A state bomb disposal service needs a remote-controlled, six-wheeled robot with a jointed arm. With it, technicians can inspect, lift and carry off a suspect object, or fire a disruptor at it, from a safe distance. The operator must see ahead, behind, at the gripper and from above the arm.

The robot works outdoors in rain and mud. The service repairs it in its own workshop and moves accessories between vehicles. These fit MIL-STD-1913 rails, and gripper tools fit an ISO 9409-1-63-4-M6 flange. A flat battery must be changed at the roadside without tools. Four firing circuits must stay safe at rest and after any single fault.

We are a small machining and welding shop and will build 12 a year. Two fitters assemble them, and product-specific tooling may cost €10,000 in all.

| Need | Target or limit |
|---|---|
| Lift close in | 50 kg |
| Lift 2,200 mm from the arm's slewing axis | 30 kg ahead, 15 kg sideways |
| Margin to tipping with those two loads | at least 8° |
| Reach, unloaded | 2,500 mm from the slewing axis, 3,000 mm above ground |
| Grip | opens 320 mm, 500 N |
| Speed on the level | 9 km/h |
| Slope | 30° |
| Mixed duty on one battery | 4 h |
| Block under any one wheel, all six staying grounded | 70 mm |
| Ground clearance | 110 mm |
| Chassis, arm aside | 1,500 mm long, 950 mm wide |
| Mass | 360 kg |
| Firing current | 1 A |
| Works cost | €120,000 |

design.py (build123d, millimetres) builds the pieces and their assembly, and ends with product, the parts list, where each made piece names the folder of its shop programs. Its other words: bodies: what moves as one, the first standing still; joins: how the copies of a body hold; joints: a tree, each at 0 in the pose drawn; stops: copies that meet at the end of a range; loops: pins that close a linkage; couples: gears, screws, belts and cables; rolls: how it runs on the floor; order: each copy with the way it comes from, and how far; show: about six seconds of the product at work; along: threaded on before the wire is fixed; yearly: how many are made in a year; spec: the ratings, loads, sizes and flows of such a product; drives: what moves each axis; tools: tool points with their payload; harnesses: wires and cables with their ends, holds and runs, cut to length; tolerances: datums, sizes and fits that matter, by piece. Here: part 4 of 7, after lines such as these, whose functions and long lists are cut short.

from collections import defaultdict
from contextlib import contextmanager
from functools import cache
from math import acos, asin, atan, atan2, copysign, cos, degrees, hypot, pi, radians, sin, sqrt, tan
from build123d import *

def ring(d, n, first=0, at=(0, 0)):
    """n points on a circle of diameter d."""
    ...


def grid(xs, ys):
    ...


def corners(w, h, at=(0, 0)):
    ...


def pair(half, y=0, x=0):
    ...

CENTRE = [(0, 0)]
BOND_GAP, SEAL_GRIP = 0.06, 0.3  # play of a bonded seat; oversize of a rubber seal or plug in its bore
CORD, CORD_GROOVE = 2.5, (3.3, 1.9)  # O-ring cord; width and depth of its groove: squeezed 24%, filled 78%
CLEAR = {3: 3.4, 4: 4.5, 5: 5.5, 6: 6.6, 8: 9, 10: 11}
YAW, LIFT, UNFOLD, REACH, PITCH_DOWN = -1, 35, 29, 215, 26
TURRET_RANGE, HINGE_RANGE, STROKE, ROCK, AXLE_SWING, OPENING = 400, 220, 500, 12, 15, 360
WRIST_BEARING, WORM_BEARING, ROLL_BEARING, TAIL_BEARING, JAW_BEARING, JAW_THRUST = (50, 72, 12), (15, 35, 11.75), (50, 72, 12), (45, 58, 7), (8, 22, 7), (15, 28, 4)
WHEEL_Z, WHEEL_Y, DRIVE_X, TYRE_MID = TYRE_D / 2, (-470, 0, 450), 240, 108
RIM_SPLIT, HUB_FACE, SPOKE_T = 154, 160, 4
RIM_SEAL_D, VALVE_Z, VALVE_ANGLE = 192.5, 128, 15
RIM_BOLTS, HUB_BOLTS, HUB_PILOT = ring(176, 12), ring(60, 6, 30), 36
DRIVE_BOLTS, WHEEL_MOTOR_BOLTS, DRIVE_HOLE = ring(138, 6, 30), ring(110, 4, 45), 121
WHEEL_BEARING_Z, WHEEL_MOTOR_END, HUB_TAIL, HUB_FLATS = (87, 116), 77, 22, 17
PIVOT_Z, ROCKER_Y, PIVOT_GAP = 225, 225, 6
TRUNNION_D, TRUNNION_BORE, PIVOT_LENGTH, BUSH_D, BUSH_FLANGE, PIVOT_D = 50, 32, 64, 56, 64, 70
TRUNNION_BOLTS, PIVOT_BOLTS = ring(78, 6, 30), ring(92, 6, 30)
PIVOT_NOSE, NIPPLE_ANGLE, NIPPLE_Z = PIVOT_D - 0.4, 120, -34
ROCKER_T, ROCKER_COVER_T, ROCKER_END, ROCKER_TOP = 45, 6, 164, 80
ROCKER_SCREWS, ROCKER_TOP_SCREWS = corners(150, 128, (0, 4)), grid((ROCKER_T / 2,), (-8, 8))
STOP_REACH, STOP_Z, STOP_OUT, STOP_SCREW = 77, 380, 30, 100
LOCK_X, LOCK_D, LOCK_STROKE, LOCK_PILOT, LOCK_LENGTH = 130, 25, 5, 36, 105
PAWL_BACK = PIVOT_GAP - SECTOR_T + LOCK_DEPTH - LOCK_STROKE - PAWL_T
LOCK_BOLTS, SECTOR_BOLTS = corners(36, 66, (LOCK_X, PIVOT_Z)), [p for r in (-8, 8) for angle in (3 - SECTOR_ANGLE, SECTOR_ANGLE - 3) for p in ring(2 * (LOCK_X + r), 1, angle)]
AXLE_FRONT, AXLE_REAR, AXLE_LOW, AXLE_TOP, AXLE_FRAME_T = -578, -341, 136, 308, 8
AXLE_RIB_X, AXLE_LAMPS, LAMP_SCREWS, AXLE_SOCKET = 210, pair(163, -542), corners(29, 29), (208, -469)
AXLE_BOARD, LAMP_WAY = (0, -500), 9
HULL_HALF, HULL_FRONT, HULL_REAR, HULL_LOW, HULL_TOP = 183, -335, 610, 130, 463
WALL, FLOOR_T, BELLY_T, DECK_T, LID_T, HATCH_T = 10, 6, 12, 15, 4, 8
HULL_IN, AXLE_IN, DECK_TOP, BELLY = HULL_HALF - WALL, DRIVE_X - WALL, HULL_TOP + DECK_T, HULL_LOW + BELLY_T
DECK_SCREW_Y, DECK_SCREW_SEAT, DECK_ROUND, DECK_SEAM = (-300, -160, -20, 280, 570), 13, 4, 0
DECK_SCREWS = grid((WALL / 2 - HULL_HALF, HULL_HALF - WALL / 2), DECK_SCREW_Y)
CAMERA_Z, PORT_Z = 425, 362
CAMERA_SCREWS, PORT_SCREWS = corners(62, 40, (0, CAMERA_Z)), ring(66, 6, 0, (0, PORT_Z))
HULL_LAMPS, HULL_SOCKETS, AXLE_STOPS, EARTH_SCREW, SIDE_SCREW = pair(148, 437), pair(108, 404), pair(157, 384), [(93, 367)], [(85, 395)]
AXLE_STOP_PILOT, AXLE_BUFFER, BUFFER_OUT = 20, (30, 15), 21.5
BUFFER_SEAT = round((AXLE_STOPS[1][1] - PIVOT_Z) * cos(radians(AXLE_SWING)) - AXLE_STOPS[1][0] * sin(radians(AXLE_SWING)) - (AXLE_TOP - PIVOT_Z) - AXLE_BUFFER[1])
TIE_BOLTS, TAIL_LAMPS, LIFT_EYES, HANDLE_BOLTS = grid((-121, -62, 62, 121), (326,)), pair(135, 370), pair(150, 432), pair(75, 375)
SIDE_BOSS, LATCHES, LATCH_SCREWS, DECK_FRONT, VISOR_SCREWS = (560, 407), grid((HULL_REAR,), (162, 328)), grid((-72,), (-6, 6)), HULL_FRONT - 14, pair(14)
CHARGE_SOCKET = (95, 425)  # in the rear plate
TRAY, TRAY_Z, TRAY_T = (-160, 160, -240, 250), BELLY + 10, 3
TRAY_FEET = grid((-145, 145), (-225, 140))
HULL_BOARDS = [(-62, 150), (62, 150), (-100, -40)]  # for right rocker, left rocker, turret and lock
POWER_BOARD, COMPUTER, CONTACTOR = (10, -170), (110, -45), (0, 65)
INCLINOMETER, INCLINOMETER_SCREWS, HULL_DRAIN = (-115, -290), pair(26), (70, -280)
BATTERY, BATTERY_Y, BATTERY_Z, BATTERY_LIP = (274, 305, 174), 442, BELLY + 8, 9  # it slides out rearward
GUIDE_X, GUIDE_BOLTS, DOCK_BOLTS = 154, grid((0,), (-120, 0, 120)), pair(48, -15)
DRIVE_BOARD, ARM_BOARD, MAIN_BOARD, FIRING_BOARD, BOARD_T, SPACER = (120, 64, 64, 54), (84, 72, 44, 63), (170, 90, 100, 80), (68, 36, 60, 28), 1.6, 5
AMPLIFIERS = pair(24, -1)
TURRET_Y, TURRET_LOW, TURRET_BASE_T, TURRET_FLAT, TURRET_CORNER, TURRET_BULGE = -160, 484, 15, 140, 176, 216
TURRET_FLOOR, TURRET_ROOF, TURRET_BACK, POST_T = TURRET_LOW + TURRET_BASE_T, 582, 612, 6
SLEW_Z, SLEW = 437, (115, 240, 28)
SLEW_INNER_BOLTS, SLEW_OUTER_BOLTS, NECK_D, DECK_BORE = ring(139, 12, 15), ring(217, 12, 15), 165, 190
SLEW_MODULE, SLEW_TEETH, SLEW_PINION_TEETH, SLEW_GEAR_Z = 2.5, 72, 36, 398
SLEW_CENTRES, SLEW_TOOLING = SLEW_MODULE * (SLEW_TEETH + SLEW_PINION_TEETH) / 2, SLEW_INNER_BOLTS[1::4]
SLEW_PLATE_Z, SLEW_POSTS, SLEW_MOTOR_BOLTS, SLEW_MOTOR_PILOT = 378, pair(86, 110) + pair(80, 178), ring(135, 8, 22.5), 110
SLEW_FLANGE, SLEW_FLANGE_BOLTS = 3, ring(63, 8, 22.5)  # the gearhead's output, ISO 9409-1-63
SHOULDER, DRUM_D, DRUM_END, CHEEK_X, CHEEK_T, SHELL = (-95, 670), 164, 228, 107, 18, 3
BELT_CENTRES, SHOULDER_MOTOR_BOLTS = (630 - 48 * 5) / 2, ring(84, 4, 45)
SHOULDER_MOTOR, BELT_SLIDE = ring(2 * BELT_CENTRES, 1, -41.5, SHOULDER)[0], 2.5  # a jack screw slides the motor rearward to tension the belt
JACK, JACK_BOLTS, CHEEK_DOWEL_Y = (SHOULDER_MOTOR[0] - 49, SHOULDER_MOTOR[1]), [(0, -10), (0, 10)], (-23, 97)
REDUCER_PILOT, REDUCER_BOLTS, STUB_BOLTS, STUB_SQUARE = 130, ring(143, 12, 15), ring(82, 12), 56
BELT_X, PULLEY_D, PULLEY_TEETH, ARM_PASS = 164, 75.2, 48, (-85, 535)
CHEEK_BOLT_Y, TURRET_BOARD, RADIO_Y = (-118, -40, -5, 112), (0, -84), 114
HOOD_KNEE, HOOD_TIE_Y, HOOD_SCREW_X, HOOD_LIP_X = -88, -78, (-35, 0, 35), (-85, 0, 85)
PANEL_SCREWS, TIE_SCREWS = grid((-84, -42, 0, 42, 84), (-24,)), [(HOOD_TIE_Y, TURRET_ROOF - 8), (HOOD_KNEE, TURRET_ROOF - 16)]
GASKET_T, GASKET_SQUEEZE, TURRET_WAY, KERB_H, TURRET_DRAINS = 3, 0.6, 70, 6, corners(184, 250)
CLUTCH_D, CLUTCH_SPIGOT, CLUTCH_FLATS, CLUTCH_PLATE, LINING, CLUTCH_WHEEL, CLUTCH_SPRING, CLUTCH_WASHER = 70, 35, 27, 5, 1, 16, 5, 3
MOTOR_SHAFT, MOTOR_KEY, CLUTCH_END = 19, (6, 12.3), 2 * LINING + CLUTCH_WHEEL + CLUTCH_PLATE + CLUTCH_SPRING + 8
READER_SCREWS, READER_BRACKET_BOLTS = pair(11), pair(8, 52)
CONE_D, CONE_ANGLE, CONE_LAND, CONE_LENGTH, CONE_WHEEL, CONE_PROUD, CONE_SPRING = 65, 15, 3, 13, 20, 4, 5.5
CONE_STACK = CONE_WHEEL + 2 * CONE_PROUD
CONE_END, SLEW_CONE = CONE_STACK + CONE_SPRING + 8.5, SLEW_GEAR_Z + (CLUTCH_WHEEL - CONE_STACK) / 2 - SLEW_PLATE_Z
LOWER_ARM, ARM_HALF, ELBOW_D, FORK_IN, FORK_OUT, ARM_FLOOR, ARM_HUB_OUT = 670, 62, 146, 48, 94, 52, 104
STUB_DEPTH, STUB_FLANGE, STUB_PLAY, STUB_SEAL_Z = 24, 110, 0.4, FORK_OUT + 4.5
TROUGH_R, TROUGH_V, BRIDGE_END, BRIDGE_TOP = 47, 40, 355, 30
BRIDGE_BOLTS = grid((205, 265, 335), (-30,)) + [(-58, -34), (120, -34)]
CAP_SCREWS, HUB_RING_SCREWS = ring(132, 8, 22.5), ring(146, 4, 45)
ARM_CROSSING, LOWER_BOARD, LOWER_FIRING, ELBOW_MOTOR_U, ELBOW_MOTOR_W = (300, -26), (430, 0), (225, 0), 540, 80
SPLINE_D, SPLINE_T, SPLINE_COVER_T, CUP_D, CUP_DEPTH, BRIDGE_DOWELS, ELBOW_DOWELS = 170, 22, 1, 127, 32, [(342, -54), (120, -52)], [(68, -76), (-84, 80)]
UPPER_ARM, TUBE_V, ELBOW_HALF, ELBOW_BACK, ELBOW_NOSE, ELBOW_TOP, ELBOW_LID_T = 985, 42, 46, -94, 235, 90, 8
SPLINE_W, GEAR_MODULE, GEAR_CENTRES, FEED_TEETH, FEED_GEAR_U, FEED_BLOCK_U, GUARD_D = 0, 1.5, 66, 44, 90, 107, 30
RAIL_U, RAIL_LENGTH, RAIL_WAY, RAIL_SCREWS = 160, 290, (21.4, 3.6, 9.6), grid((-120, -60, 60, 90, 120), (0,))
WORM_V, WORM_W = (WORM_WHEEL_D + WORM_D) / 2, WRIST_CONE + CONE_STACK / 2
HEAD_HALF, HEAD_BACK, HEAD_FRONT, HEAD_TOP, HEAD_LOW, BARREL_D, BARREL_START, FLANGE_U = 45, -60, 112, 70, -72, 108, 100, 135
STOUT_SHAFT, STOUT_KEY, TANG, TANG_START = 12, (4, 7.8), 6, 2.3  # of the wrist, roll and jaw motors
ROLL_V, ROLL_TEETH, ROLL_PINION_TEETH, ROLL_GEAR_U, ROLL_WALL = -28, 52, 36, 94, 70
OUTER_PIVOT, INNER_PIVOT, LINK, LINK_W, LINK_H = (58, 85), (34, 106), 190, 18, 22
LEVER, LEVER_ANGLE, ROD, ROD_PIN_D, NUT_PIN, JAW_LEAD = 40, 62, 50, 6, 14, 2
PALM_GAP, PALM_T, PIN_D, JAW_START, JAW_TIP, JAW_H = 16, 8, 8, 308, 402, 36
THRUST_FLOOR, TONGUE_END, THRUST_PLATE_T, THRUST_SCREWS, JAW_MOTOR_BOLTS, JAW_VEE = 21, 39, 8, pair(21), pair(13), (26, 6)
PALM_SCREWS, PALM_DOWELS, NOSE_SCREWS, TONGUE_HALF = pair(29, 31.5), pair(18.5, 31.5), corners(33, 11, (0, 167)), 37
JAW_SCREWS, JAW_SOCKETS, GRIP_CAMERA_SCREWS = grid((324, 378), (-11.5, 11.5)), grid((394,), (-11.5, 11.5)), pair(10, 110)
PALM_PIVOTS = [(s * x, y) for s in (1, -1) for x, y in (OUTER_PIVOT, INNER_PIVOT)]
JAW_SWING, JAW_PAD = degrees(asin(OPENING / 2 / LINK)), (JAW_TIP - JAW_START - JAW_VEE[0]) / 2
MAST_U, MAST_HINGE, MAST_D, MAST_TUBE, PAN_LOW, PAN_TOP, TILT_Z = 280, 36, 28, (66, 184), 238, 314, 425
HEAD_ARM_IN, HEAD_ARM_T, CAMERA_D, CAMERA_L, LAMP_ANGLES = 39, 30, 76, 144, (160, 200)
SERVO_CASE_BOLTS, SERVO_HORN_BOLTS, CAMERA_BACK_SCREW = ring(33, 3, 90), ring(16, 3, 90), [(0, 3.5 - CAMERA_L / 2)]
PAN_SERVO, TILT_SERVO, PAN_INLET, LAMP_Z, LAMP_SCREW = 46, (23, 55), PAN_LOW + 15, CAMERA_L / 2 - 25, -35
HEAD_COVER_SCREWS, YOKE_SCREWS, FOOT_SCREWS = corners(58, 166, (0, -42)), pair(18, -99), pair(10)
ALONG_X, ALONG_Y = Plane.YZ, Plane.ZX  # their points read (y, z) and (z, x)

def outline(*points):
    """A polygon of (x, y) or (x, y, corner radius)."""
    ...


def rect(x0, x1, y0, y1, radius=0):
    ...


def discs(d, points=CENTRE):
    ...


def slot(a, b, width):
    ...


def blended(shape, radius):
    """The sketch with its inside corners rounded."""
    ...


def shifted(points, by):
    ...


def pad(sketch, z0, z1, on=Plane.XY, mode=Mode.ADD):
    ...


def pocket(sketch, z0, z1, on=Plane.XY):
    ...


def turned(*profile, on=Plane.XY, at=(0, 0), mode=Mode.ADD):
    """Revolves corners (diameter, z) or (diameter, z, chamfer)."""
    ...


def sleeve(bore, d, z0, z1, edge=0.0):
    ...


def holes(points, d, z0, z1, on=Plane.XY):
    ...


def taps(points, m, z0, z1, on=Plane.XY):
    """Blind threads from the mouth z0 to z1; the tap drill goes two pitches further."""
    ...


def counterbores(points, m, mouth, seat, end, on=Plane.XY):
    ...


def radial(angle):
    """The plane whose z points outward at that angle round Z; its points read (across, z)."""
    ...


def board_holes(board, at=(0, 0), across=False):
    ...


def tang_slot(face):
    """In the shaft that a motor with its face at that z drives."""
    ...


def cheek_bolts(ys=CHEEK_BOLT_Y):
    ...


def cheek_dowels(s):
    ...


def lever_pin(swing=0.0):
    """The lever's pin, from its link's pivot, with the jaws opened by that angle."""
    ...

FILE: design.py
def make_palm():
    """Two dowels take its pull along the tongue: 8 kN with 50 kg in a full grip, which is 95 MPa on their holes."""
    half = [(TONGUE_HALF - 1, 24.2), (40, 40, 20), (72, 80, 10), (68, 98, 10), (26, 136, 14), (23, 178, 4)]
    with BuildPart() as palm:
        pad(outline(*half, *[(-x, *rest) for x, *rest in half[::-1]]), PALM_GAP, PALM_GAP + PALM_T)
        pad(discs(14, PALM_PIVOTS), LINK_H / 2 + 0.2, PALM_GAP)
        holes(PALM_PIVOTS, PIN_D, 0, PALM_GAP + 4)
        holes(PALM_PIVOTS + NOSE_SCREWS, CLEAR[5], 0, PALM_GAP + PALM_T)
        holes(PALM_SCREWS, CLEAR[6], 0, PALM_GAP + PALM_T)
        holes(PALM_DOWELS, 6, 0, PALM_GAP + PALM_T)
        holes(GRIP_CAMERA_SCREWS, 4, PALM_GAP, PALM_GAP + PALM_T)
        pocket(slot((0, 20), (0, 40), 9), PALM_GAP, PALM_GAP + PALM_T)
    return palm.part


def jaw_link(plan):
    pad(plan, -LINK_H / 2, LINK_H / 2)
    holes([(0, 0), (0, LINK)], PIN_D, -LINK_H, LINK_H)
    pocket(rect(-LINK_W, LINK_W, LINK - 24, LINK + LINK_W), -5.2, 5.2)


def make_inner_link():
    with BuildPart() as link:
        jaw_link(slot((0, 0), (0, LINK), LINK_W))
    return link.part


def make_outer_link():
    with BuildPart() as link:
        jaw_link(blended(slot((0, 0), (0, LINK), LINK_W) + slot((0, 0), lever_pin(), 14), 6.5))
        holes([lever_pin()], ROD_PIN_D + 0.05, -LINK_H, LINK_H)
    return link.part


def make_jaw_carrier():
    (xo, yo), (xi, yi) = shifted([OUTER_PIVOT, INNER_PIVOT], (0, LINK))
    with BuildPart() as carrier:
        back = rect(14, 20, JAW_START, JAW_TIP)
        pad(blended(back + slot((xo, yo), (xi, yi), LINK_W) + outline((xo, yo), (xo + 8.2, yo + 3.4), (20, JAW_TIP - 10), (14, JAW_START), (xi - 7.7, yi - 4.4)), 6.5), -5, 5)
        pad(back, -JAW_H / 2, JAW_H / 2)
        holes([(xo, yo), (xi, yi)], PIN_D, -5, 5)
        holes(JAW_SCREWS, CLEAR[5], 14, 20, ALONG_X)
        holes(JAW_SOCKETS, 3, 14, 20, ALONG_X)  # for distance feelers
    return carrier.part


def make_jaw():
    """The vee between its two pads holds a pipe or a handle."""
    middle, (width, depth) = (JAW_START + JAW_TIP) / 2, JAW_VEE
    with BuildPart() as jaw:
        pad(outline((0, JAW_START), (0, middle - width / 2), (depth, middle, 6), (0, middle + width / 2), (0, JAW_TIP), (WALL, JAW_TIP), (WALL, JAW_START)), -JAW_H / 2, JAW_H / 2, ALONG_Y)
        holes(JAW_SCREWS, 5, 0, WALL)
    return jaw.part


def make_jaw_pad():
    with BuildPart() as part:
        pad(rect(0, JAW_PAD, -JAW_H / 2, JAW_H / 2, 2), 0, 4)
    return part.part


def link_pin(length):
    turned((5, -length / 2), (PIN_D - 0.04, -length / 2), (PIN_D - 0.04, length / 2, 0.3), (5, length / 2))


def make_palm_pin():
    with BuildPart() as pin:
        link_pin(2 * PALM_GAP + 8)
    return pin.part


def make_jaw_pin():
    with BuildPart() as pin:
        link_pin(LINK_H)
    return pin.part


def make_jaw_rod():
    with BuildPart() as rod:
        pad(slot((0, 0), (ROD, 0), 12), 0, 4)
        holes([(0, 0), (ROD, 0)], ROD_PIN_D, 0, 4)
    return rod.part


def make_jaw_nut():
    with BuildPart() as nut:
        pad(rect(-21, 21, -10, 10, 3), -LINK_H / 2, LINK_H / 2)
        holes(pair(NUT_PIN), ROD_PIN_D + 0.05, -LINK_H, LINK_H)
        holes(CENTRE, 12, -10, 10, ALONG_Y)
    return nut.part


def make_jaw_screw():
    """Its collar runs between two thrust bearings; its slotted tail takes the motor's tang."""
    journal, tail, back, front = JAW_THRUST[0] - 0.05, 12 + TANG_START + 0.2, THRUST_FLOOR + JAW_THRUST[2] + 0.05, TONGUE_END - JAW_THRUST[2] - 0.05
    collar = [(0, tail), (journal, tail, 0.5), (journal, back), (27, back, 0.5), (27, front, 0.5), (journal, front), (journal, TONGUE_END + THRUST_PLATE_T, 1)]
    with BuildPart() as screw:
        turned(*collar, (9.5, TONGUE_END + THRUST_PLATE_T), (9.5, 78), (12, 78), (12, 155, 1), (JAW_BEARING[0], 155), (JAW_BEARING[0], 164, 0.5), (0, 164))
        tang_slot(12)
    return screw.part


def make_nose_block():
    """Steadies the screw's tip."""
    with BuildPart() as block:
        pad(rect(-23, 23, -PALM_GAP, PALM_GAP), 156, 178)
        holes(CENTRE, JAW_BEARING[1], 156, 156 + JAW_BEARING[2])
        holes(CENTRE, 18, 156, 166)
        holes([(y, x) for x, y in NOSE_SCREWS], 5, -PALM_GAP, PALM_GAP, ALONG_Y)
    return block.part


def make_gripper_camera():
    """A camera between two lamps, on its own foot; z = 0 on the palm."""
    with BuildPart() as camera:
        pad(rect(-16, 16, 62, 116, 3), 0, 4)
        pad(rect(-12, 12, 62, 84, 3), 4, 24)
        pad(blended(discs(42, [(40, 0)]) + slot((40, -22), (40, 22), 26), 4), 48, 102, ALONG_Y)
        holes([(40, 0)], 28, 100, 102, ALONG_Y)
        holes([(40, -25), (40, 25)], 14, 100, 102, ALONG_Y)
        pad(discs(3.8, ring(35, 6, 0, (40, 0))), 102, 103, ALONG_Y)  # heads of the bezel's screws
        holes(GRIP_CAMERA_SCREWS, CLEAR[4], 0, 4)
    return camera.part


# ---------------------------------------------------------------- mast
def make_mast_foot():
    """Slides onto the MIL-STD-1913 rail; its ears clamp the mast's heel."""
    with BuildPart() as foot:
        pad(rect(-20, 20, -20, 20, 3), 1, 18)
        pad(outline((18, -17), (MAST_HINGE + 16, -17, 14), (MAST_HINGE + 16, 17, 14), (18, 17)), -16, 16, ALONG_Y)
        pocket(rect(-8, 8, 18, 60), -24, 24, ALONG_X)
        pocket(rect(-8.2, 8.2, 0, 5) + rect(-RAIL_WAY[0] / 2, RAIL_WAY[0] / 2, *RAIL_WAY[1:]), -24, 24, ALONG_X)
        holes([(MAST_HINGE, 0)], CLEAR[8], 0, 16, ALONG_Y)
        holes([(MAST_HINGE, 0)], 8, -16, 0, ALONG_Y)
        holes(FOOT_SCREWS, 5, 9, 18)
    return foot.part


def make_mast_heel():
    """Round about its bolt, so that the mast folds flat either way."""
    with BuildPart() as heel:
        turned((0, MAST_HINGE), (34, MAST_HINGE), (34, MAST_TUBE[0] + 30, 2), (MAST_D + 0.1, MAST_TUBE[0] + 30), (MAST_D + 0.1, MAST_TUBE[0]), (0, MAST_TUBE[0]))
        holes(CENTRE, 36, MAST_HINGE, MAST_HINGE + 21)
        pad(discs(28, [(MAST_HINGE, 0)]) + rect(MAST_HINGE, MAST_HINGE + 21, -14, 14), -8, 8, ALONG_Y)
        holes([(MAST_HINGE, 0)], CLEAR[8], -10, 10, ALONG_Y)
    return heel.part


def make_mast_tube():
    with BuildPart() as tube:
        sleeve(MAST_D - 4, MAST_D, MAST_TUBE[0], MAST_TUBE[1] + 40)
    return tube.part

def make_mast_sleeve():
    with BuildPart() as part:
        turned((MAST_D + 0.1, MAST_TUBE[1]), (38, MAST_TUBE[1], 2), (38, PAN_LOW - 10), (30, PAN_LOW - 10), (30, PAN_LOW - 4), (48, PAN_LOW - 4), (48, PAN_LOW), (41.95, PAN_LOW), (41.95, PAN_LOW + 10, 0.5), (0, PAN_LOW + 10), (0, MAST_TUBE[1] + 40), (MAST_D + 0.1, MAST_TUBE[1] + 40))
        holes([(0, MAST_TUBE[1] + 22)], 6, -19, 0, ALONG_X)
        taps([(0, PAN_LOW + 5)], 3, 21, 13, ALONG_X)
    return part.part


def make_clamp_lever():
    with BuildPart() as lever:
        turned((0, 0), (6, 0), (6, 8), (13, 8), (13, 26, 2), (0, 26))
        pad(outline((0, 17), (0, 25), (-44, 33, 2), (-44, 27, 2)), -4, 4, ALONG_X)
    return lever.part


def make_pan_housing():
    with BuildPart() as housing:
        turned((42, PAN_LOW), (48, PAN_LOW), (48, PAN_TOP, 1), (25, PAN_TOP), (25, PAN_TOP - 6), (42, PAN_TOP - 6))
        counterbores(SERVO_CASE_BOLTS, 3, PAN_TOP, PAN_TOP - 3.5, PAN_TOP - 6)
        holes([(0, PAN_LOW + 5)], CLEAR[3], 15, 24, ALONG_X)
        holes([(0, PAN_INLET)], 7, -24, -15, ALONG_X)
    return housing.part


def make_head_servo(length, tail=0):
    """tail: how far the motor and driver reach out beside the gear."""
    with BuildPart() as case:
        pad(slot((0, 0), (0, -tail), 40) if tail else discs(40), -length, 0)
        holes(CENTRE, 24.2, -8, 0)
        holes(SERVO_CASE_BOLTS, 3, -7, 0)
    return case.part


def make_head_servo_horn():
    with BuildPart() as horn:
        pad(discs(24), -8, 8)
        holes(SERVO_HORN_BOLTS, 3, 0, 8)
    return horn.part


def make_head_yoke():
    """z = 0 on the pan servo's horn."""
    with BuildPart() as yoke:
        pad(outline((-30, -HEAD_ARM_IN), (30, -HEAD_ARM_IN), (30, 34, 14), (-30, 34, 14)), 0, 20)
        counterbores(SERVO_HORN_BOLTS, 3, 20, 4, 0)
        holes(CENTRE, 7, 0, 16)
        holes([(12, 0)], 5.5, -HEAD_ARM_IN, 0, ALONG_Y)
        taps([(10, x) for x, _ in YOKE_SCREWS], 5, -HEAD_ARM_IN, 12 - HEAD_ARM_IN, ALONG_Y)
    return yoke.part


def head_arm_outline():
    return outline((-35, -132, 4), (35, -132, 4), (35, 48, 10), (-35, 48, 10))


def make_head_arm():
    """z runs outward along the tilt axis."""
    with BuildPart() as arm:
        pad(head_arm_outline(), 0, HEAD_ARM_T)
        pocket(rect(-29, 29, -119, 35, 8), 6, HEAD_ARM_T)
        holes(CENTRE, 25, 0, 6)
        counterbores(SERVO_CASE_BOLTS, 3, 0, 3.5, 6)
        holes(YOKE_SCREWS, CLEAR[5], 0, 6)
        holes([(0, YOKE_SCREWS[0][1] + 2)], 9, 0, 6)
        taps(HEAD_COVER_SCREWS, 3, HEAD_ARM_T, HEAD_ARM_T - 8)
    return arm.part


def make_head_arm_cover():
    with BuildPart() as cover:
        pad(head_arm_outline(), 0, 2)
        holes(HEAD_COVER_SCREWS, CLEAR[3], 0, 2)
    return cover.part


def make_camera_shell():
    """z is the line of sight; the flat on -y bears on the tilt servo's horn, the lamps stand on -x."""
    half = CAMERA_L / 2
    with BuildPart() as shell:
        turned((66, -half), (CAMERA_D, -half), (CAMERA_D, half, 2), (44, half), (44, half - 3), (36, half - 3), (36, half - 6), (66, half - 6))
        holes(CENTRE, 26, -CAMERA_D / 2, 2 - HEAD_ARM_IN, ALONG_Y)
        holes(CENTRE, 24, -33.5, CAMERA_D / 2, ALONG_Y)  # a driver reaches the horn's screws
        holes([(y, x) for x, y in SERVO_HORN_BOLTS], CLEAR[3], -CAMERA_D / 2, -25, ALONG_Y)
        holes(CENTRE, 7, -CAMERA_D / 2, -25, ALONG_Y)
        for angle in LAMP_ANGLES:
            holes([(0, LAMP_Z)], 7, 25, CAMERA_D / 2, radial(angle))
            holes([(0, LAMP_Z + LAMP_SCREW)], 4, 25, CAMERA_D / 2, radial(angle))
        holes(CAMERA_BACK_SCREW, 3, -CAMERA_D / 2, CAMERA_D / 2, ALONG_X)
    return shell.part


def make_camera_plug():
    with BuildPart() as plug:
        turned((21, -6), (24 + 2 * SEAL_GRIP, -6, 0.5), (24 + 2 * SEAL_GRIP, 0), (27, 0), (26, 1), (0, 1), (0, 0), (21, 0))
    return plug.part


def make_camera_back():
    with BuildPart() as back:
        turned((0, -5), (CAMERA_D, -5, 2), (CAMERA_D, 0), (65.9, 0), (65.9, 6, 0.5), (0, 6))
        counterbores(pair(15), 3, -5, -1, 6)
    return back.part


def make_zoom_block():
    with BuildPart() as block:
        pad(rect(-22, 22, -21, 21, 6), 0, 100)
        pad(discs(34), 100, CAMERA_L - 13)
        holes(pair(15), 3, 0, 7)
    return block.part


def make_camera_window():
    with BuildPart() as glass:
        pad(discs(43.8), 0, 2)
    return glass.part


def make_mast_lamp():
    """z runs along the spigot that its lead comes through, y along its beam; one screw holds its foot."""
    with BuildPart() as lamp:
        turned((0, -5), (6.9, -5, 0.5), (6.9, 0), (0, 0))
        pad(slot((0, 0), (0, LAMP_SCREW), 11), 0, 4)
        turned((0, -28), (28, -28, 3), (28, 30, 1), (21, 30), (21, 28), (0, 28), on=ALONG_Y, at=(16, 0))
        holes([(0, LAMP_SCREW)], CLEAR[4], 0, 4)
    return lamp.part


# ---------------------------------------------------------------- putting it together
PLACES, BODIES, JOINS, STEPS = defaultdict(list), defaultdict(list), [], [[]]
UP, DOWN, FLIP = (0, 0, 1), (0, 0, -1), Rot(180, 0, 0)


def point(frame, *xyz):
    return [round(v, 3) for v in (frame * Pos(*xyz)).position]


def way(frame, *xyz):
    return [round(v, 6) for v in ((frame * Pos(*xyz)).position - frame.position).normalized()]


def at(frame, z, x=0, y=0):
    return frame * Pos(x, y, z)


def put(piece, body, *places, side=UP, travel=60, path=None, join=None, together=False):
    """One step of the order: copies of a piece, which come from that side of the first place, or along a path. Gives the last copy's name."""
    if not together:
        turn = Location((0, 0, 0), places[0].orientation)
        STEPS[-1].append({"put": [], **({"path": [point(turn, *move) for move in path]} if path else {"from": way(turn, *side), "travel": travel})})
    for place in places:
        PLACES[piece].append(place)
        name = f"{piece}-{len(PLACES[piece])}"
        BODIES[body].append(name)
        STEPS[-1][-1]["put"].append(name)
        if join:
            JOINS.append([name, *join])
    return name


def last(piece):
    return f"{piece}-{len(PLACES[piece])}"


def on(piece, how="press"):
    return last(piece), how


@contextmanager
def group(name, frame, side=UP, travel=150):
    """What is built aside first, and then fitted as one."""
    STEPS.append([])
    yield
    steps = STEPS.pop()
    STEPS[-1] += [{"group": name, "steps": steps}, {"put": ["@" + name], "from": way(frame, *side), "travel": travel}]


def screws(kind, body, frame, points, z, side=1, path=()):
    """Screws whose heads bear on that z of the frame, and stand to that side of it."""
    form, size = kind.split()
    places = [at(frame, z, x, y) * (FLIP if side < 0 else Rot()) for x, y in points]
    return put(f"{form} screw {size}", body, *places, travel=int(size.split("x")[1]) + 2, path=[(x, side * y, side * z) for x, y, z in path])


def bearing(name, place, outer, inner, side=UP, travel=40):
    """outer, inner: the body that carries each ring, and the piece that it is pressed to, if any."""
    put(f"{name} outer", outer[0], place, side=side, travel=travel, join=outer[1:] and on(outer[1]))
    put(f"{name} inner", inner[0], place, join=inner[1:] and on(inner[1]), together=True)


def unit(place, *parts, side=UP, travel=80):
    """The parts of a bought unit, as (piece, body)."""
    for k, (piece, body) in enumerate(parts):
        put(piece, body, place, side=side, travel=travel, together=k > 0)


def board(piece, size, body, frame, screw="Cap M3x12", path=(), plate="Tray"):
    put("Board spacer", body, *[at(frame, 0, *p) for p in board_holes(size)])
    if piece == "Wheel board":  # the amplifiers' heat goes through vias and pads into the plate below
        put("Gap pad", body, *[at(frame, 0, *p) for p in AMPLIFIERS], path=path, join=on(plate, "glue"))
    put(piece, body, at(frame, SPACER))
    screws(screw, body, frame, board_holes(size), SPACER + BOARD_T, path=path)


def clutch(frame, body):
    """A pulley between two bonded linings, squeezed by a spring."""
    z = 2 * LINING + CLUTCH_WHEEL
    put("Clutch hub", body, frame)
    put("End washer", body, at(frame, CLUTCH_END))
    screws("Button M6x16", body, frame, CENTRE, CLUTCH_END + 2)
    put("Clutch lining", body, frame, join=on("Clutch hub", "glue"))
    put("Clutch pulley", body, at(frame, LINING))
    put("Clutch lining", body, at(frame, z - LINING))
    put("Clutch plate", body, at(frame, z), join=on("Clutch lining", "glue"))
    put("Wave spring", body, at(frame, z + CLUTCH_PLATE))
    put("Backing washer", body, at(frame, z + CLUTCH_PLATE + CLUTCH_SPRING))
    put("Lock nut M30", body, at(frame, z + CLUTCH_PLATE + CLUTCH_SPRING + CLUTCH_WASHER))


def cone_clutch(frame, body, wheel, nut, phase):
    """A gear between two cones, squeezed by disc springs."""
    put("Clutch cone", body, frame)
    put(wheel, body, at(frame, CONE_PROUD) * Rot(0, 0, phase))
    put("Clutch cone", body, at(frame, CONE_STACK) * FLIP, side=DOWN)
    put("Disc spring", body, at(frame, CONE_STACK))
    put(nut, body, at(frame, CONE_STACK + CONE_SPRING))


def dowels(size, body, frame, points, z, host, side=UP):
    """Dowels that stand on that z of the frame, pressed into the host."""
    put(f"Dowel {size}", body, *[at(frame, z, *p) for p in points], side=side, travel=25, join=on(host))


def outward(s, x, y=0, z=0):
    """A frame on the left (s = 1) or right side, with z outward and y up."""
    return Plane((s * x, y, z), (0, s, 0), (s, 0, 0)).location


def across(x):
    return Plane.YZ.offset(x).location


def forward(y):
    """A frame with z forward, whose points read (x, z)."""
    return Plane.XZ.offset(-y).location


LENGTHWISE = ALONG_X.location  # z along a link, x up
UPRIGHT = Plane((0, 0, 0), (1, 0, 0), (0, 1, 0)).location  # z up from a link, x along it
AHEAD = Plane((0, 0, 0), (0, 0, -1), (1, 0, 0)).location  # z along a link, y up
TURRET = Pos(0, TURRET_Y, 0) * Rot(0, 0, YAW)
LOWER = TURRET * outward(1, 0, *SHOULDER) * Rot(0, 0, LIFT)
UPPER = LOWER * Pos(LOWER_ARM, 0, 0) * Rot(0, 0, -UNFOLD) * Rot(0, 180, 0)
TUBE = UPPER * Pos(0, TUBE_V, 0) * AHEAD
SLIDER = at(TUBE, REACH)
FORK = UPPER * Pos(UPPER_ARM + REACH, 0, 0)
HEAD = FORK * Rot(0, 0, -PITCH_DOWN)
ROLL = HEAD * Pos(0, ROLL_V, 0) * AHEAD
FLANGE = at(ROLL, FLANGE_U)
GRIP = HEAD * Plane((FLANGE_U, ROLL_V, 0), (0, 0, 1), (0, 1, 0)).location
MAST = UPPER * Pos(MAST_U, ELBOW_TOP, 0) * UPRIGHT
PAN = at(MAST, PAN_TOP + 2) * Rot(0, 0, 180)
TILT = PAN * Plane.XZ.offset(HEAD_ARM_IN).location * Pos(0, TILT_Z - PAN_TOP - 2, 0)
SIGHT = at(PAN, TILT_Z - PAN_TOP - 2)
AXLE_PIVOT = at(forward(HULL_FRONT), 0, 0, PIVOT_Z)
ROCKER_PIVOT = {side: outward(s, HULL_HALF, ROCKER_Y, PIVOT_Z) for side, s in (("left", 1), ("right", -1))}
SIDES = (("left", 1), ("right", -1))
WHEELS = {f"{side} {place} wheel": outward(s, DRIVE_X, y, WHEEL_Z) for place, y in zip(("front", "middle", "rear"), WHEEL_Y) for side, s in SIDES}
REAR = Plane((0, HULL_REAR, 0), (-1, 0, 0), (0, 1, 0)).location
WORLD, TRAY_TOP, DOCK = Pos(), Pos(0, 0, TRAY_Z + TRAY_T), Pos(0, BATTERY_Y - BATTERY[1] / 2, BELLY)
SLEW_MOTOR = Pos(0, TURRET_Y + SLEW_CENTRES, SLEW_PLATE_Z)
ELBOW_MOTOR = LOWER * Pos(ELBOW_MOTOR_U - 12, 0, ELBOW_MOTOR_W) * LENGTHWISE
BEVEL = LOWER * Pos(LOWER_ARM, 0, ELBOW_MOTOR_W)
FEED_MOTOR = at(TUBE, FEED_BLOCK_U + 8, 0, -GEAR_CENTRES) * Rot(0, 180, 0)
WORM = FORK * Pos(0, WORM_V, -WORM_W) * AHEAD
ROLL_MOTOR = at(ROLL, ROLL_WALL, 0, GEAR_CENTRES)
WHEEL_MOTORS = {}


def fit_drive(wheel, carrier, turn, bolt):
    frame = WHEELS[wheel] * Rot(0, 0, turn)
    with group(wheel + " drive", frame):
        put("Drive housing", carrier, frame)
        bearing("Wheel bearing", at(frame, WHEEL_BEARING_Z[1]), (carrier, "Drive housing"), (wheel,))
        put("Wheel seal", carrier, at(frame, 135), join=on("Drive housing"))
        put("Wheel hub", wheel, frame, travel=100, join=on("Wheel bearing inner"))  # a sleeve backs the ring through the empty inboard seat
        bearing("Wheel bearing", at(frame, WHEEL_BEARING_Z[0]), (carrier, "Drive housing"), (wheel, "Wheel hub"), DOWN, 120)
        put("Lock nut M30", wheel, at(frame, WHEEL_BEARING_Z[0]) * FLIP, travel=100)
        unit(frame, ("Wheel motor", carrier), ("Wheel motor output", wheel), side=DOWN, travel=100)
        screws("Cap M4x12", carrier, frame, WHEEL_MOTOR_BOLTS, -6, -1)
    screws(bolt, carrier, frame, DRIVE_BOLTS, 10)
    WHEEL_MOTORS[wheel] = len(PLACES["Wheel motor"]), frame


def fit_pivot(frame):
    with group(f"pivot {len(PLACES['Pivot housing']) + 1}", frame, DOWN, 40):
        put("Pivot housing", "hull", frame)
        put("Pivot bush", "hull", at(frame, PIVOT_GAP - 3), join=on("Pivot housing"))
        put("Pivot bush", "hull", at(frame, PIVOT_GAP - 3 - PIVOT_LENGTH) * FLIP, join=on("Pivot housing"))
    screws("Cap M8x20", "hull", frame, PIVOT_BOLTS, -WALL - 12, -1, [(0, 0, -62), (0, 300, 0)])
    put("Grease nipple", "hull", at(frame * radial(NIPPLE_ANGLE).location, PIVOT_D / 2, 0, NIPPLE_Z), travel=20)
    put("Pivot seal", "hull", frame, join=on("Pivot housing"))


def fit_trunnion(body, frame):
    put("Trunnion", body, frame, travel=110)
    screws("Cap M8x16", body, frame, TRUNNION_BOLTS, PIVOT_GAP + WALL + 8)


def build_hull():
    front = forward(HULL_FRONT)
    floor = put("Hull floor", "hull", Pos(0, 0, HULL_LOW))
    ends = [put("Hull front", "hull", at(front, -WALL), join=(floor, "weld")), put("Hull rear", "hull", at(REAR, -WALL), join=(floor, "weld"))]
    for x, side in ((HULL_IN, UP), (-HULL_HALF, DOWN)):  # TIG seams
        plate = put("Hull side", "hull", across(x), side=side, join=(floor, "weld"))
        JOINS.extend([plate, end, "weld"] for end in ends)
    put("Tray mount", "hull", *[Pos(*p, BELLY) for p in TRAY_FEET])
    put("Drain valve", "hull", Pos(*HULL_DRAIN, HULL_LOW))
    put("Inclinometer", "hull", Pos(*INCLINOMETER, BELLY))
    screws("Button M4x10", "hull", Pos(*INCLINOMETER, BELLY), INCLINOMETER_SCREWS, 3)
    for turn in (0, 180):
        guide = Pos(0, BATTERY_Y, BELLY) * Rot(0, 0, turn) * Pos(GUIDE_X, 0)
        put("Battery guide", "hull", guide, travel=350)
        screws("Cap M6x20", "hull", guide, GUIDE_BOLTS, 10)
    put("Battery dock", "hull", DOCK, travel=350)
    screws("Cap M6x16", "hull", DOCK, DOCK_BOLTS, 6)
    with group("tray", WORLD, travel=350):
        put("Tray", "hull", Pos(0, 0, TRAY_Z))
        for piece, spot in zip(("Wheel board", "Wheel board", "Drive board"), HULL_BOARDS):
            board(piece, DRIVE_BOARD, "hull", at(TRAY_TOP, 0, *spot) * Rot(0, 0, 90 if spot[0] > 0 else -90), "Cap M3x10")
        board("Power board", MAIN_BOARD, "hull", at(TRAY_TOP, 0, *POWER_BOARD), "Cap M3x10")
        put("Computer", "hull", at(TRAY_TOP, 0, *COMPUTER))
        put("Contactor", "hull", at(TRAY_TOP, 0, *CONTACTOR))
        screws("Button M4x8", "hull", TRAY_TOP, corners(60, 112, COMPUTER) + pair(32, CONTACTOR[1], CONTACTOR[0]), 3)
    screws("Cap M6x10", "hull", TRAY_TOP, TRAY_FEET, 0)
    for frame in (AXLE_PIVOT, *ROCKER_PIVOT.values()):
        fit_pivot(frame)
    unit(at(AXLE_PIVOT, -WALL, LOCK_X) * FLIP, ("Lock case", "hull"), ("Lock pin", "lock pin"), travel=30)
    screws("Cap M6x16", "hull", front, LOCK_BOLTS, -WALL - 8, -1, [(0, 0, -125), (0, 300, 0)])
    put("Lock pawl", "lock pin", at(AXLE_PIVOT, PAWL_BACK))
    screws("Cap M5x12", "lock pin", AXLE_PIVOT, [(LOCK_X, 0)], PAWL_BACK + 4)
    put("Front tie", "hull", at(front, -WALL - DECK_T), side=DOWN)
    screws("Button M8x25", "hull", front, TIE_BOLTS, 0)
    for frame, lamp, spots in ((front, "Hull lamp", HULL_LAMPS), (REAR, "Tail lamp", TAIL_LAMPS)):
        put("Driving camera", "hull", at(frame, 0, 0, CAMERA_Z))
        screws("Button M4x12", "hull", frame, CAMERA_SCREWS, 4)
        put(lamp, "hull", *[at(frame, 0, *p) for p in spots])
    put("Port cover", "hull", at(front, 0, 0, PORT_Z))
    put("Vent membrane", "hull", at(front, 0, 0, PORT_Z), side=DOWN, join=on("Port cover", "glue"))
    put("Hull socket", "hull", *[at(front, 0, *p) for p in HULL_SOCKETS])
    screws("Button M3x8", "hull", front, PORT_SCREWS + [p for spot in HULL_SOCKETS for p in corners(20, 20, spot)], 2)
    for x, z in AXLE_STOPS:
        stop = at(front, 0, x, z) * Rot(0, 0, copysign(AXLE_SWING, x))
        put("Axle stop", "hull", stop)
        put("Axle buffer", "hull", at(stop * UPRIGHT, -BUFFER_SEAT, 0, -BUFFER_OUT) * FLIP, travel=20)
    put("Stop washer", "hull", *[at(front, -WALL, *p) * FLIP for p in AXLE_STOPS])
    screws("Cap M10x20", "hull", front, AXLE_STOPS, -WALL - 2.5, -1)
    screws("Button M8x10", "hull", front, EARTH_SCREW, 0)
    put("Eye bolt", "hull", *[at(REAR, 0, *p) * Rot(0, 0, 90) for p in LIFT_EYES])
    for _, s in SIDES:
        put("Tow boss", "hull", outward(s, HULL_HALF, *SIDE_BOSS))
        screws("Cap M10x20", "hull", outward(s, HULL_HALF, *SIDE_BOSS), CENTRE, 10)
        screws("Button M4x10", "hull", across(0), SIDE_SCREW, s * HULL_HALF, s)
    put("Charge socket", "hull", at(REAR, 0, *CHARGE_SOCKET))
    screws("Button M3x8", "hull", REAR, corners(28, 28, CHARGE_SOCKET), 2)
    put("Handle", "hull", at(REAR, 0, 0, HANDLE_BOLTS[0][1]))
    screws("Cap M6x20", "hull", REAR, HANDLE_BOLTS, -WALL, -1)
    strike = ROCKER_TOP / cos(radians(ROCK)) + (STOP_REACH + 7) * tan(radians(ROCK))
    for frame in ROCKER_PIVOT.values():
        posts = pair(STOP_REACH, STOP_Z - PIVOT_Z)
        put("Stop post", "hull", *[at(frame, 0, *p) for p in posts])
        screws("Cap M10x25", "hull", frame, posts, -WALL, -1)
        put("Stop screw", "hull", *[at(frame * UPRIGHT, strike + 10, *p) * FLIP for p in pair(STOP_REACH, -STOP_OUT)], travel=STOP_SCREW + 2)
        put("Thin nut M10", "hull", *[at(frame * UPRIGHT, STOP_Z - PIVOT_Z + 23, *p) for p in pair(STOP_REACH, -STOP_OUT)], travel=20)


def build_axle():
    face = forward(AXLE_FRONT)
    with group("front axle", face):
        floor = put("Axle floor", "axle", Pos(0, 0, AXLE_LOW))
        walls = [put("Axle back", "axle", at(forward(AXLE_REAR), 0), side=DOWN, join=(floor, "weld")), put("Axle frame", "axle", at(face, -AXLE_FRAME_T), join=(floor, "weld"))]
        top = put("Axle top", "axle", Pos(0, 0, AXLE_TOP - FLOOR_T))
        JOINS.extend([top, wall, "weld"] for wall in walls)
        for x, side in ((AXLE_IN, UP), (-DRIVE_X, DOWN)):  # TIG seams
            end = put("Axle end", "axle", across(x), side=side)
            JOINS.extend([end, plate, "weld"] for plate in (floor, top, *walls))
        put("Axle rib", "axle", *[at(across(x - AXLE_FRAME_T / 2), 0, AXLE_FRONT, PIVOT_Z) for x in (AXLE_RIB_X, -AXLE_RIB_X)], side=(-1, 0, 0), join=(walls[1], "weld"))
        for x, y in AXLE_LAMPS:
            put("Lamp housing", "axle", at(forward(y), 0, x, AXLE_TOP), side=(0, 1, 0))
            screws("Cap M4x12", "axle", WORLD, pair(18, y + 10, x), AXLE_TOP - FLOOR_T, -1, [(0, 0, -60), (-x / 2, 0, 0), (0, -100, 0)])
            put("Lamp grommet", "axle", Pos(x, y + 10, AXLE_TOP - FLOOR_T), path=[(0, 0, -60), (-x / 2, 0, 0), (0, -100, 0)], join=(top, "press"))
            put("Lamp insert", "axle", at(forward(y), 6, x, AXLE_TOP + 24))
            screws("Button M3x8", "axle", forward(y), shifted(LAMP_SCREWS, (x, AXLE_TOP + 24)), 24)
        put("Axle socket", "axle", Pos(*AXLE_SOCKET, AXLE_TOP))
        fit_trunnion("axle", AXLE_PIVOT)
        put("Lock sector", "axle", at(AXLE_PIVOT, PIVOT_GAP) * FLIP)
        for k, s in enumerate((1, -1)):
            screws("Cap M6x14", "axle", AXLE_PIVOT, SECTOR_BOLTS[k::2], PIVOT_GAP + WALL, path=[(0, 0, 20), (0, 20 * s, 0), (0, 0, 260)])
        board("Wheel board", DRIVE_BOARD, "axle", Pos(*AXLE_BOARD, AXLE_LOW + FLOOR_T), path=[(0, 0, 60), (0, -150, 0)], plate="Axle floor")
        for side, s in SIDES:
            fit_drive(f"{side} front wheel", "axle", 90 - 60 * s, "Cap M8x20")
    put("Lock nut M45", "axle", at(AXLE_PIVOT, PIVOT_GAP - 6 - PIVOT_LENGTH) * FLIP, travel=30)


def build_rocker(side, s):
    body, pivot = f"{side} rocker", ROCKER_PIVOT[side]
    with group(body, pivot):
        put("Rocker", body, at(pivot, PIVOT_GAP))
        screws("Button M4x8", body, at(pivot, PIVOT_GAP) * ALONG_Y.location, ROCKER_TOP_SCREWS, ROCKER_TOP)
        fit_trunnion(body, pivot)
        put("Rocker cover", body, at(pivot, PIVOT_GAP + ROCKER_T))
        screws("Button M5x16", body, pivot, ROCKER_SCREWS, PIVOT_GAP + ROCKER_T + ROCKER_COVER_T)
        fit_drive(f"{side} middle wheel", body, 90 - 90 * s, "Cap M8x30")
        fit_drive(f"{side} rear wheel", body, 90 + 90 * s, "Cap M8x30")
    put("Lock nut M45", body, at(pivot, PIVOT_GAP - 6 - PIVOT_LENGTH) * FLIP, travel=30)


def build_wheel(wheel):
    frame = WHEEL_MOTORS[wheel][1]
    with group(wheel, frame, travel=200):
        put("Rim", wheel, frame)
        put("Tyre valve", wheel, at(frame * radial(VALVE_ANGLE).location, 0, 0, VALVE_Z), side=DOWN, travel=30, join=on("Rim"))  # its rubber foot is pulled into the hole
        put("Tyre", wheel, at(WHEELS[wheel], TYRE_MID) * (FLIP if "left" in wheel else Rot()), side=DOWN if "left" in wheel else UP, travel=160, join=on("Rim"))  # the air seats the beads
        put("Rim seal", wheel, at(frame, RIM_SPLIT - CORD_GROOVE[1] + CORD / 2))
        put("Rim ring", wheel, frame)
        put("Spoke disc", wheel, at(frame, HUB_FACE))
        screws("Cap M6x20", wheel, frame, RIM_BOLTS, HUB_FACE + SPOKE_T)
    screws("Cap M8x16", wheel, frame, HUB_BOLTS, HUB_FACE + SPOKE_T)


def build_deck():
    axis = Pos(0, TURRET_Y, 0)
    with group("deck", WORLD, travel=320):
        put("Deck", "hull", Pos(0, 0, HULL_TOP))
        for x, _ in HULL_LAMPS:
            visor = at(forward(DECK_FRONT), 0, x, HULL_TOP + DECK_T / 2)
            put("Lamp visor", "hull", visor)
            screws("Cap M4x20", "hull", visor, VISOR_SCREWS, 12)
        put("Slewing outer ring", "hull", at(axis, SLEW_Z), side=DOWN)
        put("Slewing inner ring", "turret", at(TURRET, SLEW_Z), together=True)
        screws("Cap M8x30", "hull", axis, SLEW_OUTER_BOLTS, SLEW_Z + 8.6, -1)
        put("Slewing gear", "turret", at(TURRET, SLEW_GEAR_Z), side=DOWN)
        screws("Cap M8x40", "turret", TURRET, SLEW_INNER_BOLTS[::2], SLEW_GEAR_Z + 11, -1)
        put("Turret encoder ring", "turret", at(TURRET, SLEW_GEAR_Z - 7), side=DOWN, join=on("Slewing gear", "glue"))
        put("Slewing post", "hull", *[at(axis, SLEW_PLATE_Z + WALL, *p) for p in SLEW_POSTS], side=DOWN)
        with group("turret drive", WORLD, DOWN):
            put("Slewing plate", "hull", at(axis, SLEW_PLATE_Z))
            unit(SLEW_MOTOR, ("Turret motor", "hull"), ("Turret motor shaft", "turret pinion"), side=DOWN)
            screws("Cap M5x16", "hull", SLEW_MOTOR, SLEW_MOTOR_BOLTS, -8, -1)
            hub = at(SLEW_MOTOR, SLEW_CONE)
            put("Pinion shaft", "turret pinion", hub)
            screws("Cap M6x16", "turret pinion", hub, SLEW_FLANGE_BOLTS, -6.5)
            cone_clutch(hub, "turret pinion", "Slewing pinion", "Lock nut M30", (180 - YAW * SLEW_TEETH) / SLEW_PINION_TEETH)
            reader("hull", at(axis, SLEW_PLATE_Z + WALL, 0, 67))
        screws("Cap M8x100", "hull", axis, SLEW_POSTS, SLEW_PLATE_Z, -1)
        put("Turret seal", "hull", at(axis, DECK_TOP - 12), join=on("Deck"))
    screws("Cap M6x25", "hull", WORLD, DECK_SCREWS, HULL_TOP + DECK_SCREW_SEAT)


def reader(body, frame, screw="Cap M3x12", piece="Encoder reader"):
    put(piece, body, frame, travel=20)
    screws(screw, body, frame, READER_SCREWS, 7)


def build_turret():
    put("Turret neck", "turret", at(TURRET, SLEW_Z + SLEW[2]))
    with group("turret frame", WORLD):
        put("Turret base", "turret", at(TURRET, TURRET_LOW))
        put("Turret kerb", "turret", at(TURRET, TURRET_FLOOR), join=on("Turret base", "glue"))
        for (side, s), x in zip(SIDES, (CHEEK_X, -CHEEK_X - CHEEK_T)):
            with group(f"{side} turret cheek", WORLD, travel=60):
                put("Turret cheek", "turret", TURRET * across(x))
                dowels("8x20", "turret", TURRET, cheek_dowels(s), TURRET_FLOOR - 10, "Turret cheek", DOWN)
        screws("Cap M8x20", "turret", TURRET, cheek_bolts(), TURRET_LOW + 8.5, -1)
    screws("Cap M8x40", "turret", TURRET, SLEW_INNER_BOLTS, TURRET_LOW + 7)
    board("Drive board", DRIVE_BOARD, "turret", at(TURRET, TURRET_FLOOR, *TURRET_BOARD))
    put("Radio", "turret", at(TURRET, TURRET_FLOOR, 0, RADIO_Y), travel=150)
    screws("Button M4x12", "turret", TURRET, pair(62, RADIO_Y), TURRET_FLOOR + 3)
    put("Turret tie", "turret", TURRET, travel=220)
    for k, (x, side) in enumerate(((CHEEK_X - GASKET_T, DOWN), (-CHEEK_X, UP)), 1):
        put("Hood gasket", "turret", TURRET * across(x), side=side, travel=20, join=(f"Turret cheek-{k}", "glue"))
    for side, s in SIDES:
        screws("Cap M5x30", "turret", TURRET * across(0), TIE_SCREWS, s * (CHEEK_X + CHEEK_T), s)
        motor = shoulder_motor(s)
        unit(motor, ("Shoulder motor", "turret"), ("Shoulder motor shaft", f"{side} motor pulley"), travel=160)
        put("Washer M5", "turret", *[at(motor, -22, *p) for p in SHOULDER_MOTOR_BOLTS])
        screws("Cap M5x20", "turret", motor, SHOULDER_MOTOR_BOLTS, -21)
        jack = TURRET * outward(s, CHEEK_X + CHEEK_T, *JACK)
        put("Jack block", "turret", jack)
        screws("Cap M4x20", "turret", jack, JACK_BOLTS, 10)
        screws("Set M5x20", "turret", jack * LENGTHWISE, [(0, 5)], -9 * s, -s)
    put("Turret hood", "turret", TURRET, side=(0, 1, 0), travel=280)
    screws("Button M4x8", "turret", TURRET, grid(HOOD_SCREW_X, (HOOD_TIE_Y,)), TURRET_ROOF)  # a key reaches them through the trough when the arm lies forward


def shoulder_motor(s):
    return TURRET * outward(s, CHEEK_X + CHEEK_T + 30, *SHOULDER_MOTOR)


def arm_side(s):
    """The lower arm's frame as seen from one side: z outward."""
    return LOWER * (FLIP if s < 0 else Rot())


def build_lower_arm():
    with group("lower arm", WORLD, travel=250):
        put("Arm bridge", "lower arm", LOWER)
        put("Arm cushion", "lower arm", LOWER * Pos(0, TROUGH_V, 0) * AHEAD, side=(0, 1, 0), join=on("Arm bridge", "glue"))
        for side, s in SIDES:
            dowels("8x20", "lower arm", arm_side(s), [(u, s * v) for u, v in BRIDGE_DOWELS], FORK_IN - 10, "Arm bridge")
            put(f"{side.title()} arm cheek", "lower arm", LOWER, side=(0, 0, s))
            screws("Cap M6x16", "lower arm", LOWER, BRIDGE_BOLTS, s * ARM_FLOOR, s)
            put("Hub ring", "lower arm", at(arm_side(s), FORK_OUT))
            screws("Cap M4x12", "lower arm", arm_side(s), HUB_RING_SCREWS, FORK_OUT + 4)
        board("Arm board", ARM_BOARD, "lower arm", at(arm_side(-1), ARM_FLOOR, *LOWER_BOARD), "Cap M3x10")
        board("Firing board", FIRING_BOARD, "lower arm", at(LOWER, ARM_FLOOR, *LOWER_FIRING) * Rot(0, 0, 180), "Cap M3x10")
    for side, s in SIDES:
        case, rotor = TURRET * outward(s, 0, *SHOULDER), f"{side} reducer pulley"
        with group(f"{side} shoulder reducer", case):
            put("Shoulder reducer", "turret", case)
            put("Shoulder reducer output", "lower arm", arm_side(s), together=True)
            put("Shoulder reducer input", rotor, case, together=True)
            put("Shoulder stub", "lower arm", arm_side(s), side=DOWN)
            put("Stub seal", "lower arm", at(arm_side(s), STUB_SEAL_Z))
            STEPS[-1][-1] = {"put": [last("Stub seal")], "in_place": "opened"}  # stretched over the rim
            screws("Cap M8x16", "lower arm", arm_side(s), STUB_BOLTS, FORK_OUT + 8.2, -1)
        screws("Cap M6x30", "turret", case, REDUCER_BOLTS, CHEEK_X + CHEEK_T + 14)
        hub = TURRET * outward(s, BELT_X - LINING, *SHOULDER_MOTOR)
        clutch(hub, f"{side} motor pulley")
        with group(f"{side} belt", case, travel=60):
            put("Reducer pulley", rotor, at(case, BELT_X), join=on("Shoulder reducer input"))
            put("Belt", "turret", TURRET * across(s * (BELT_X + CLUTCH_WHEEL / 2)))
            STEPS[-1][-1] = {"put": [last("Belt")], "in_place": "wound"}  # laid over the flanges while it is slack
    bracket = TURRET * outward(1, 162, *SHOULDER)
    put("Shoulder encoder ring", "lower arm", at(LOWER, 184), join=("Shoulder reducer output-1", "glue"))
    put("Reader bracket", "turret", bracket)
    screws("Cap M4x30", "turret", bracket, READER_BRACKET_BOLTS, 24)
    reader("turret", at(bracket, 24, 0, 27), "Cap M3x10")
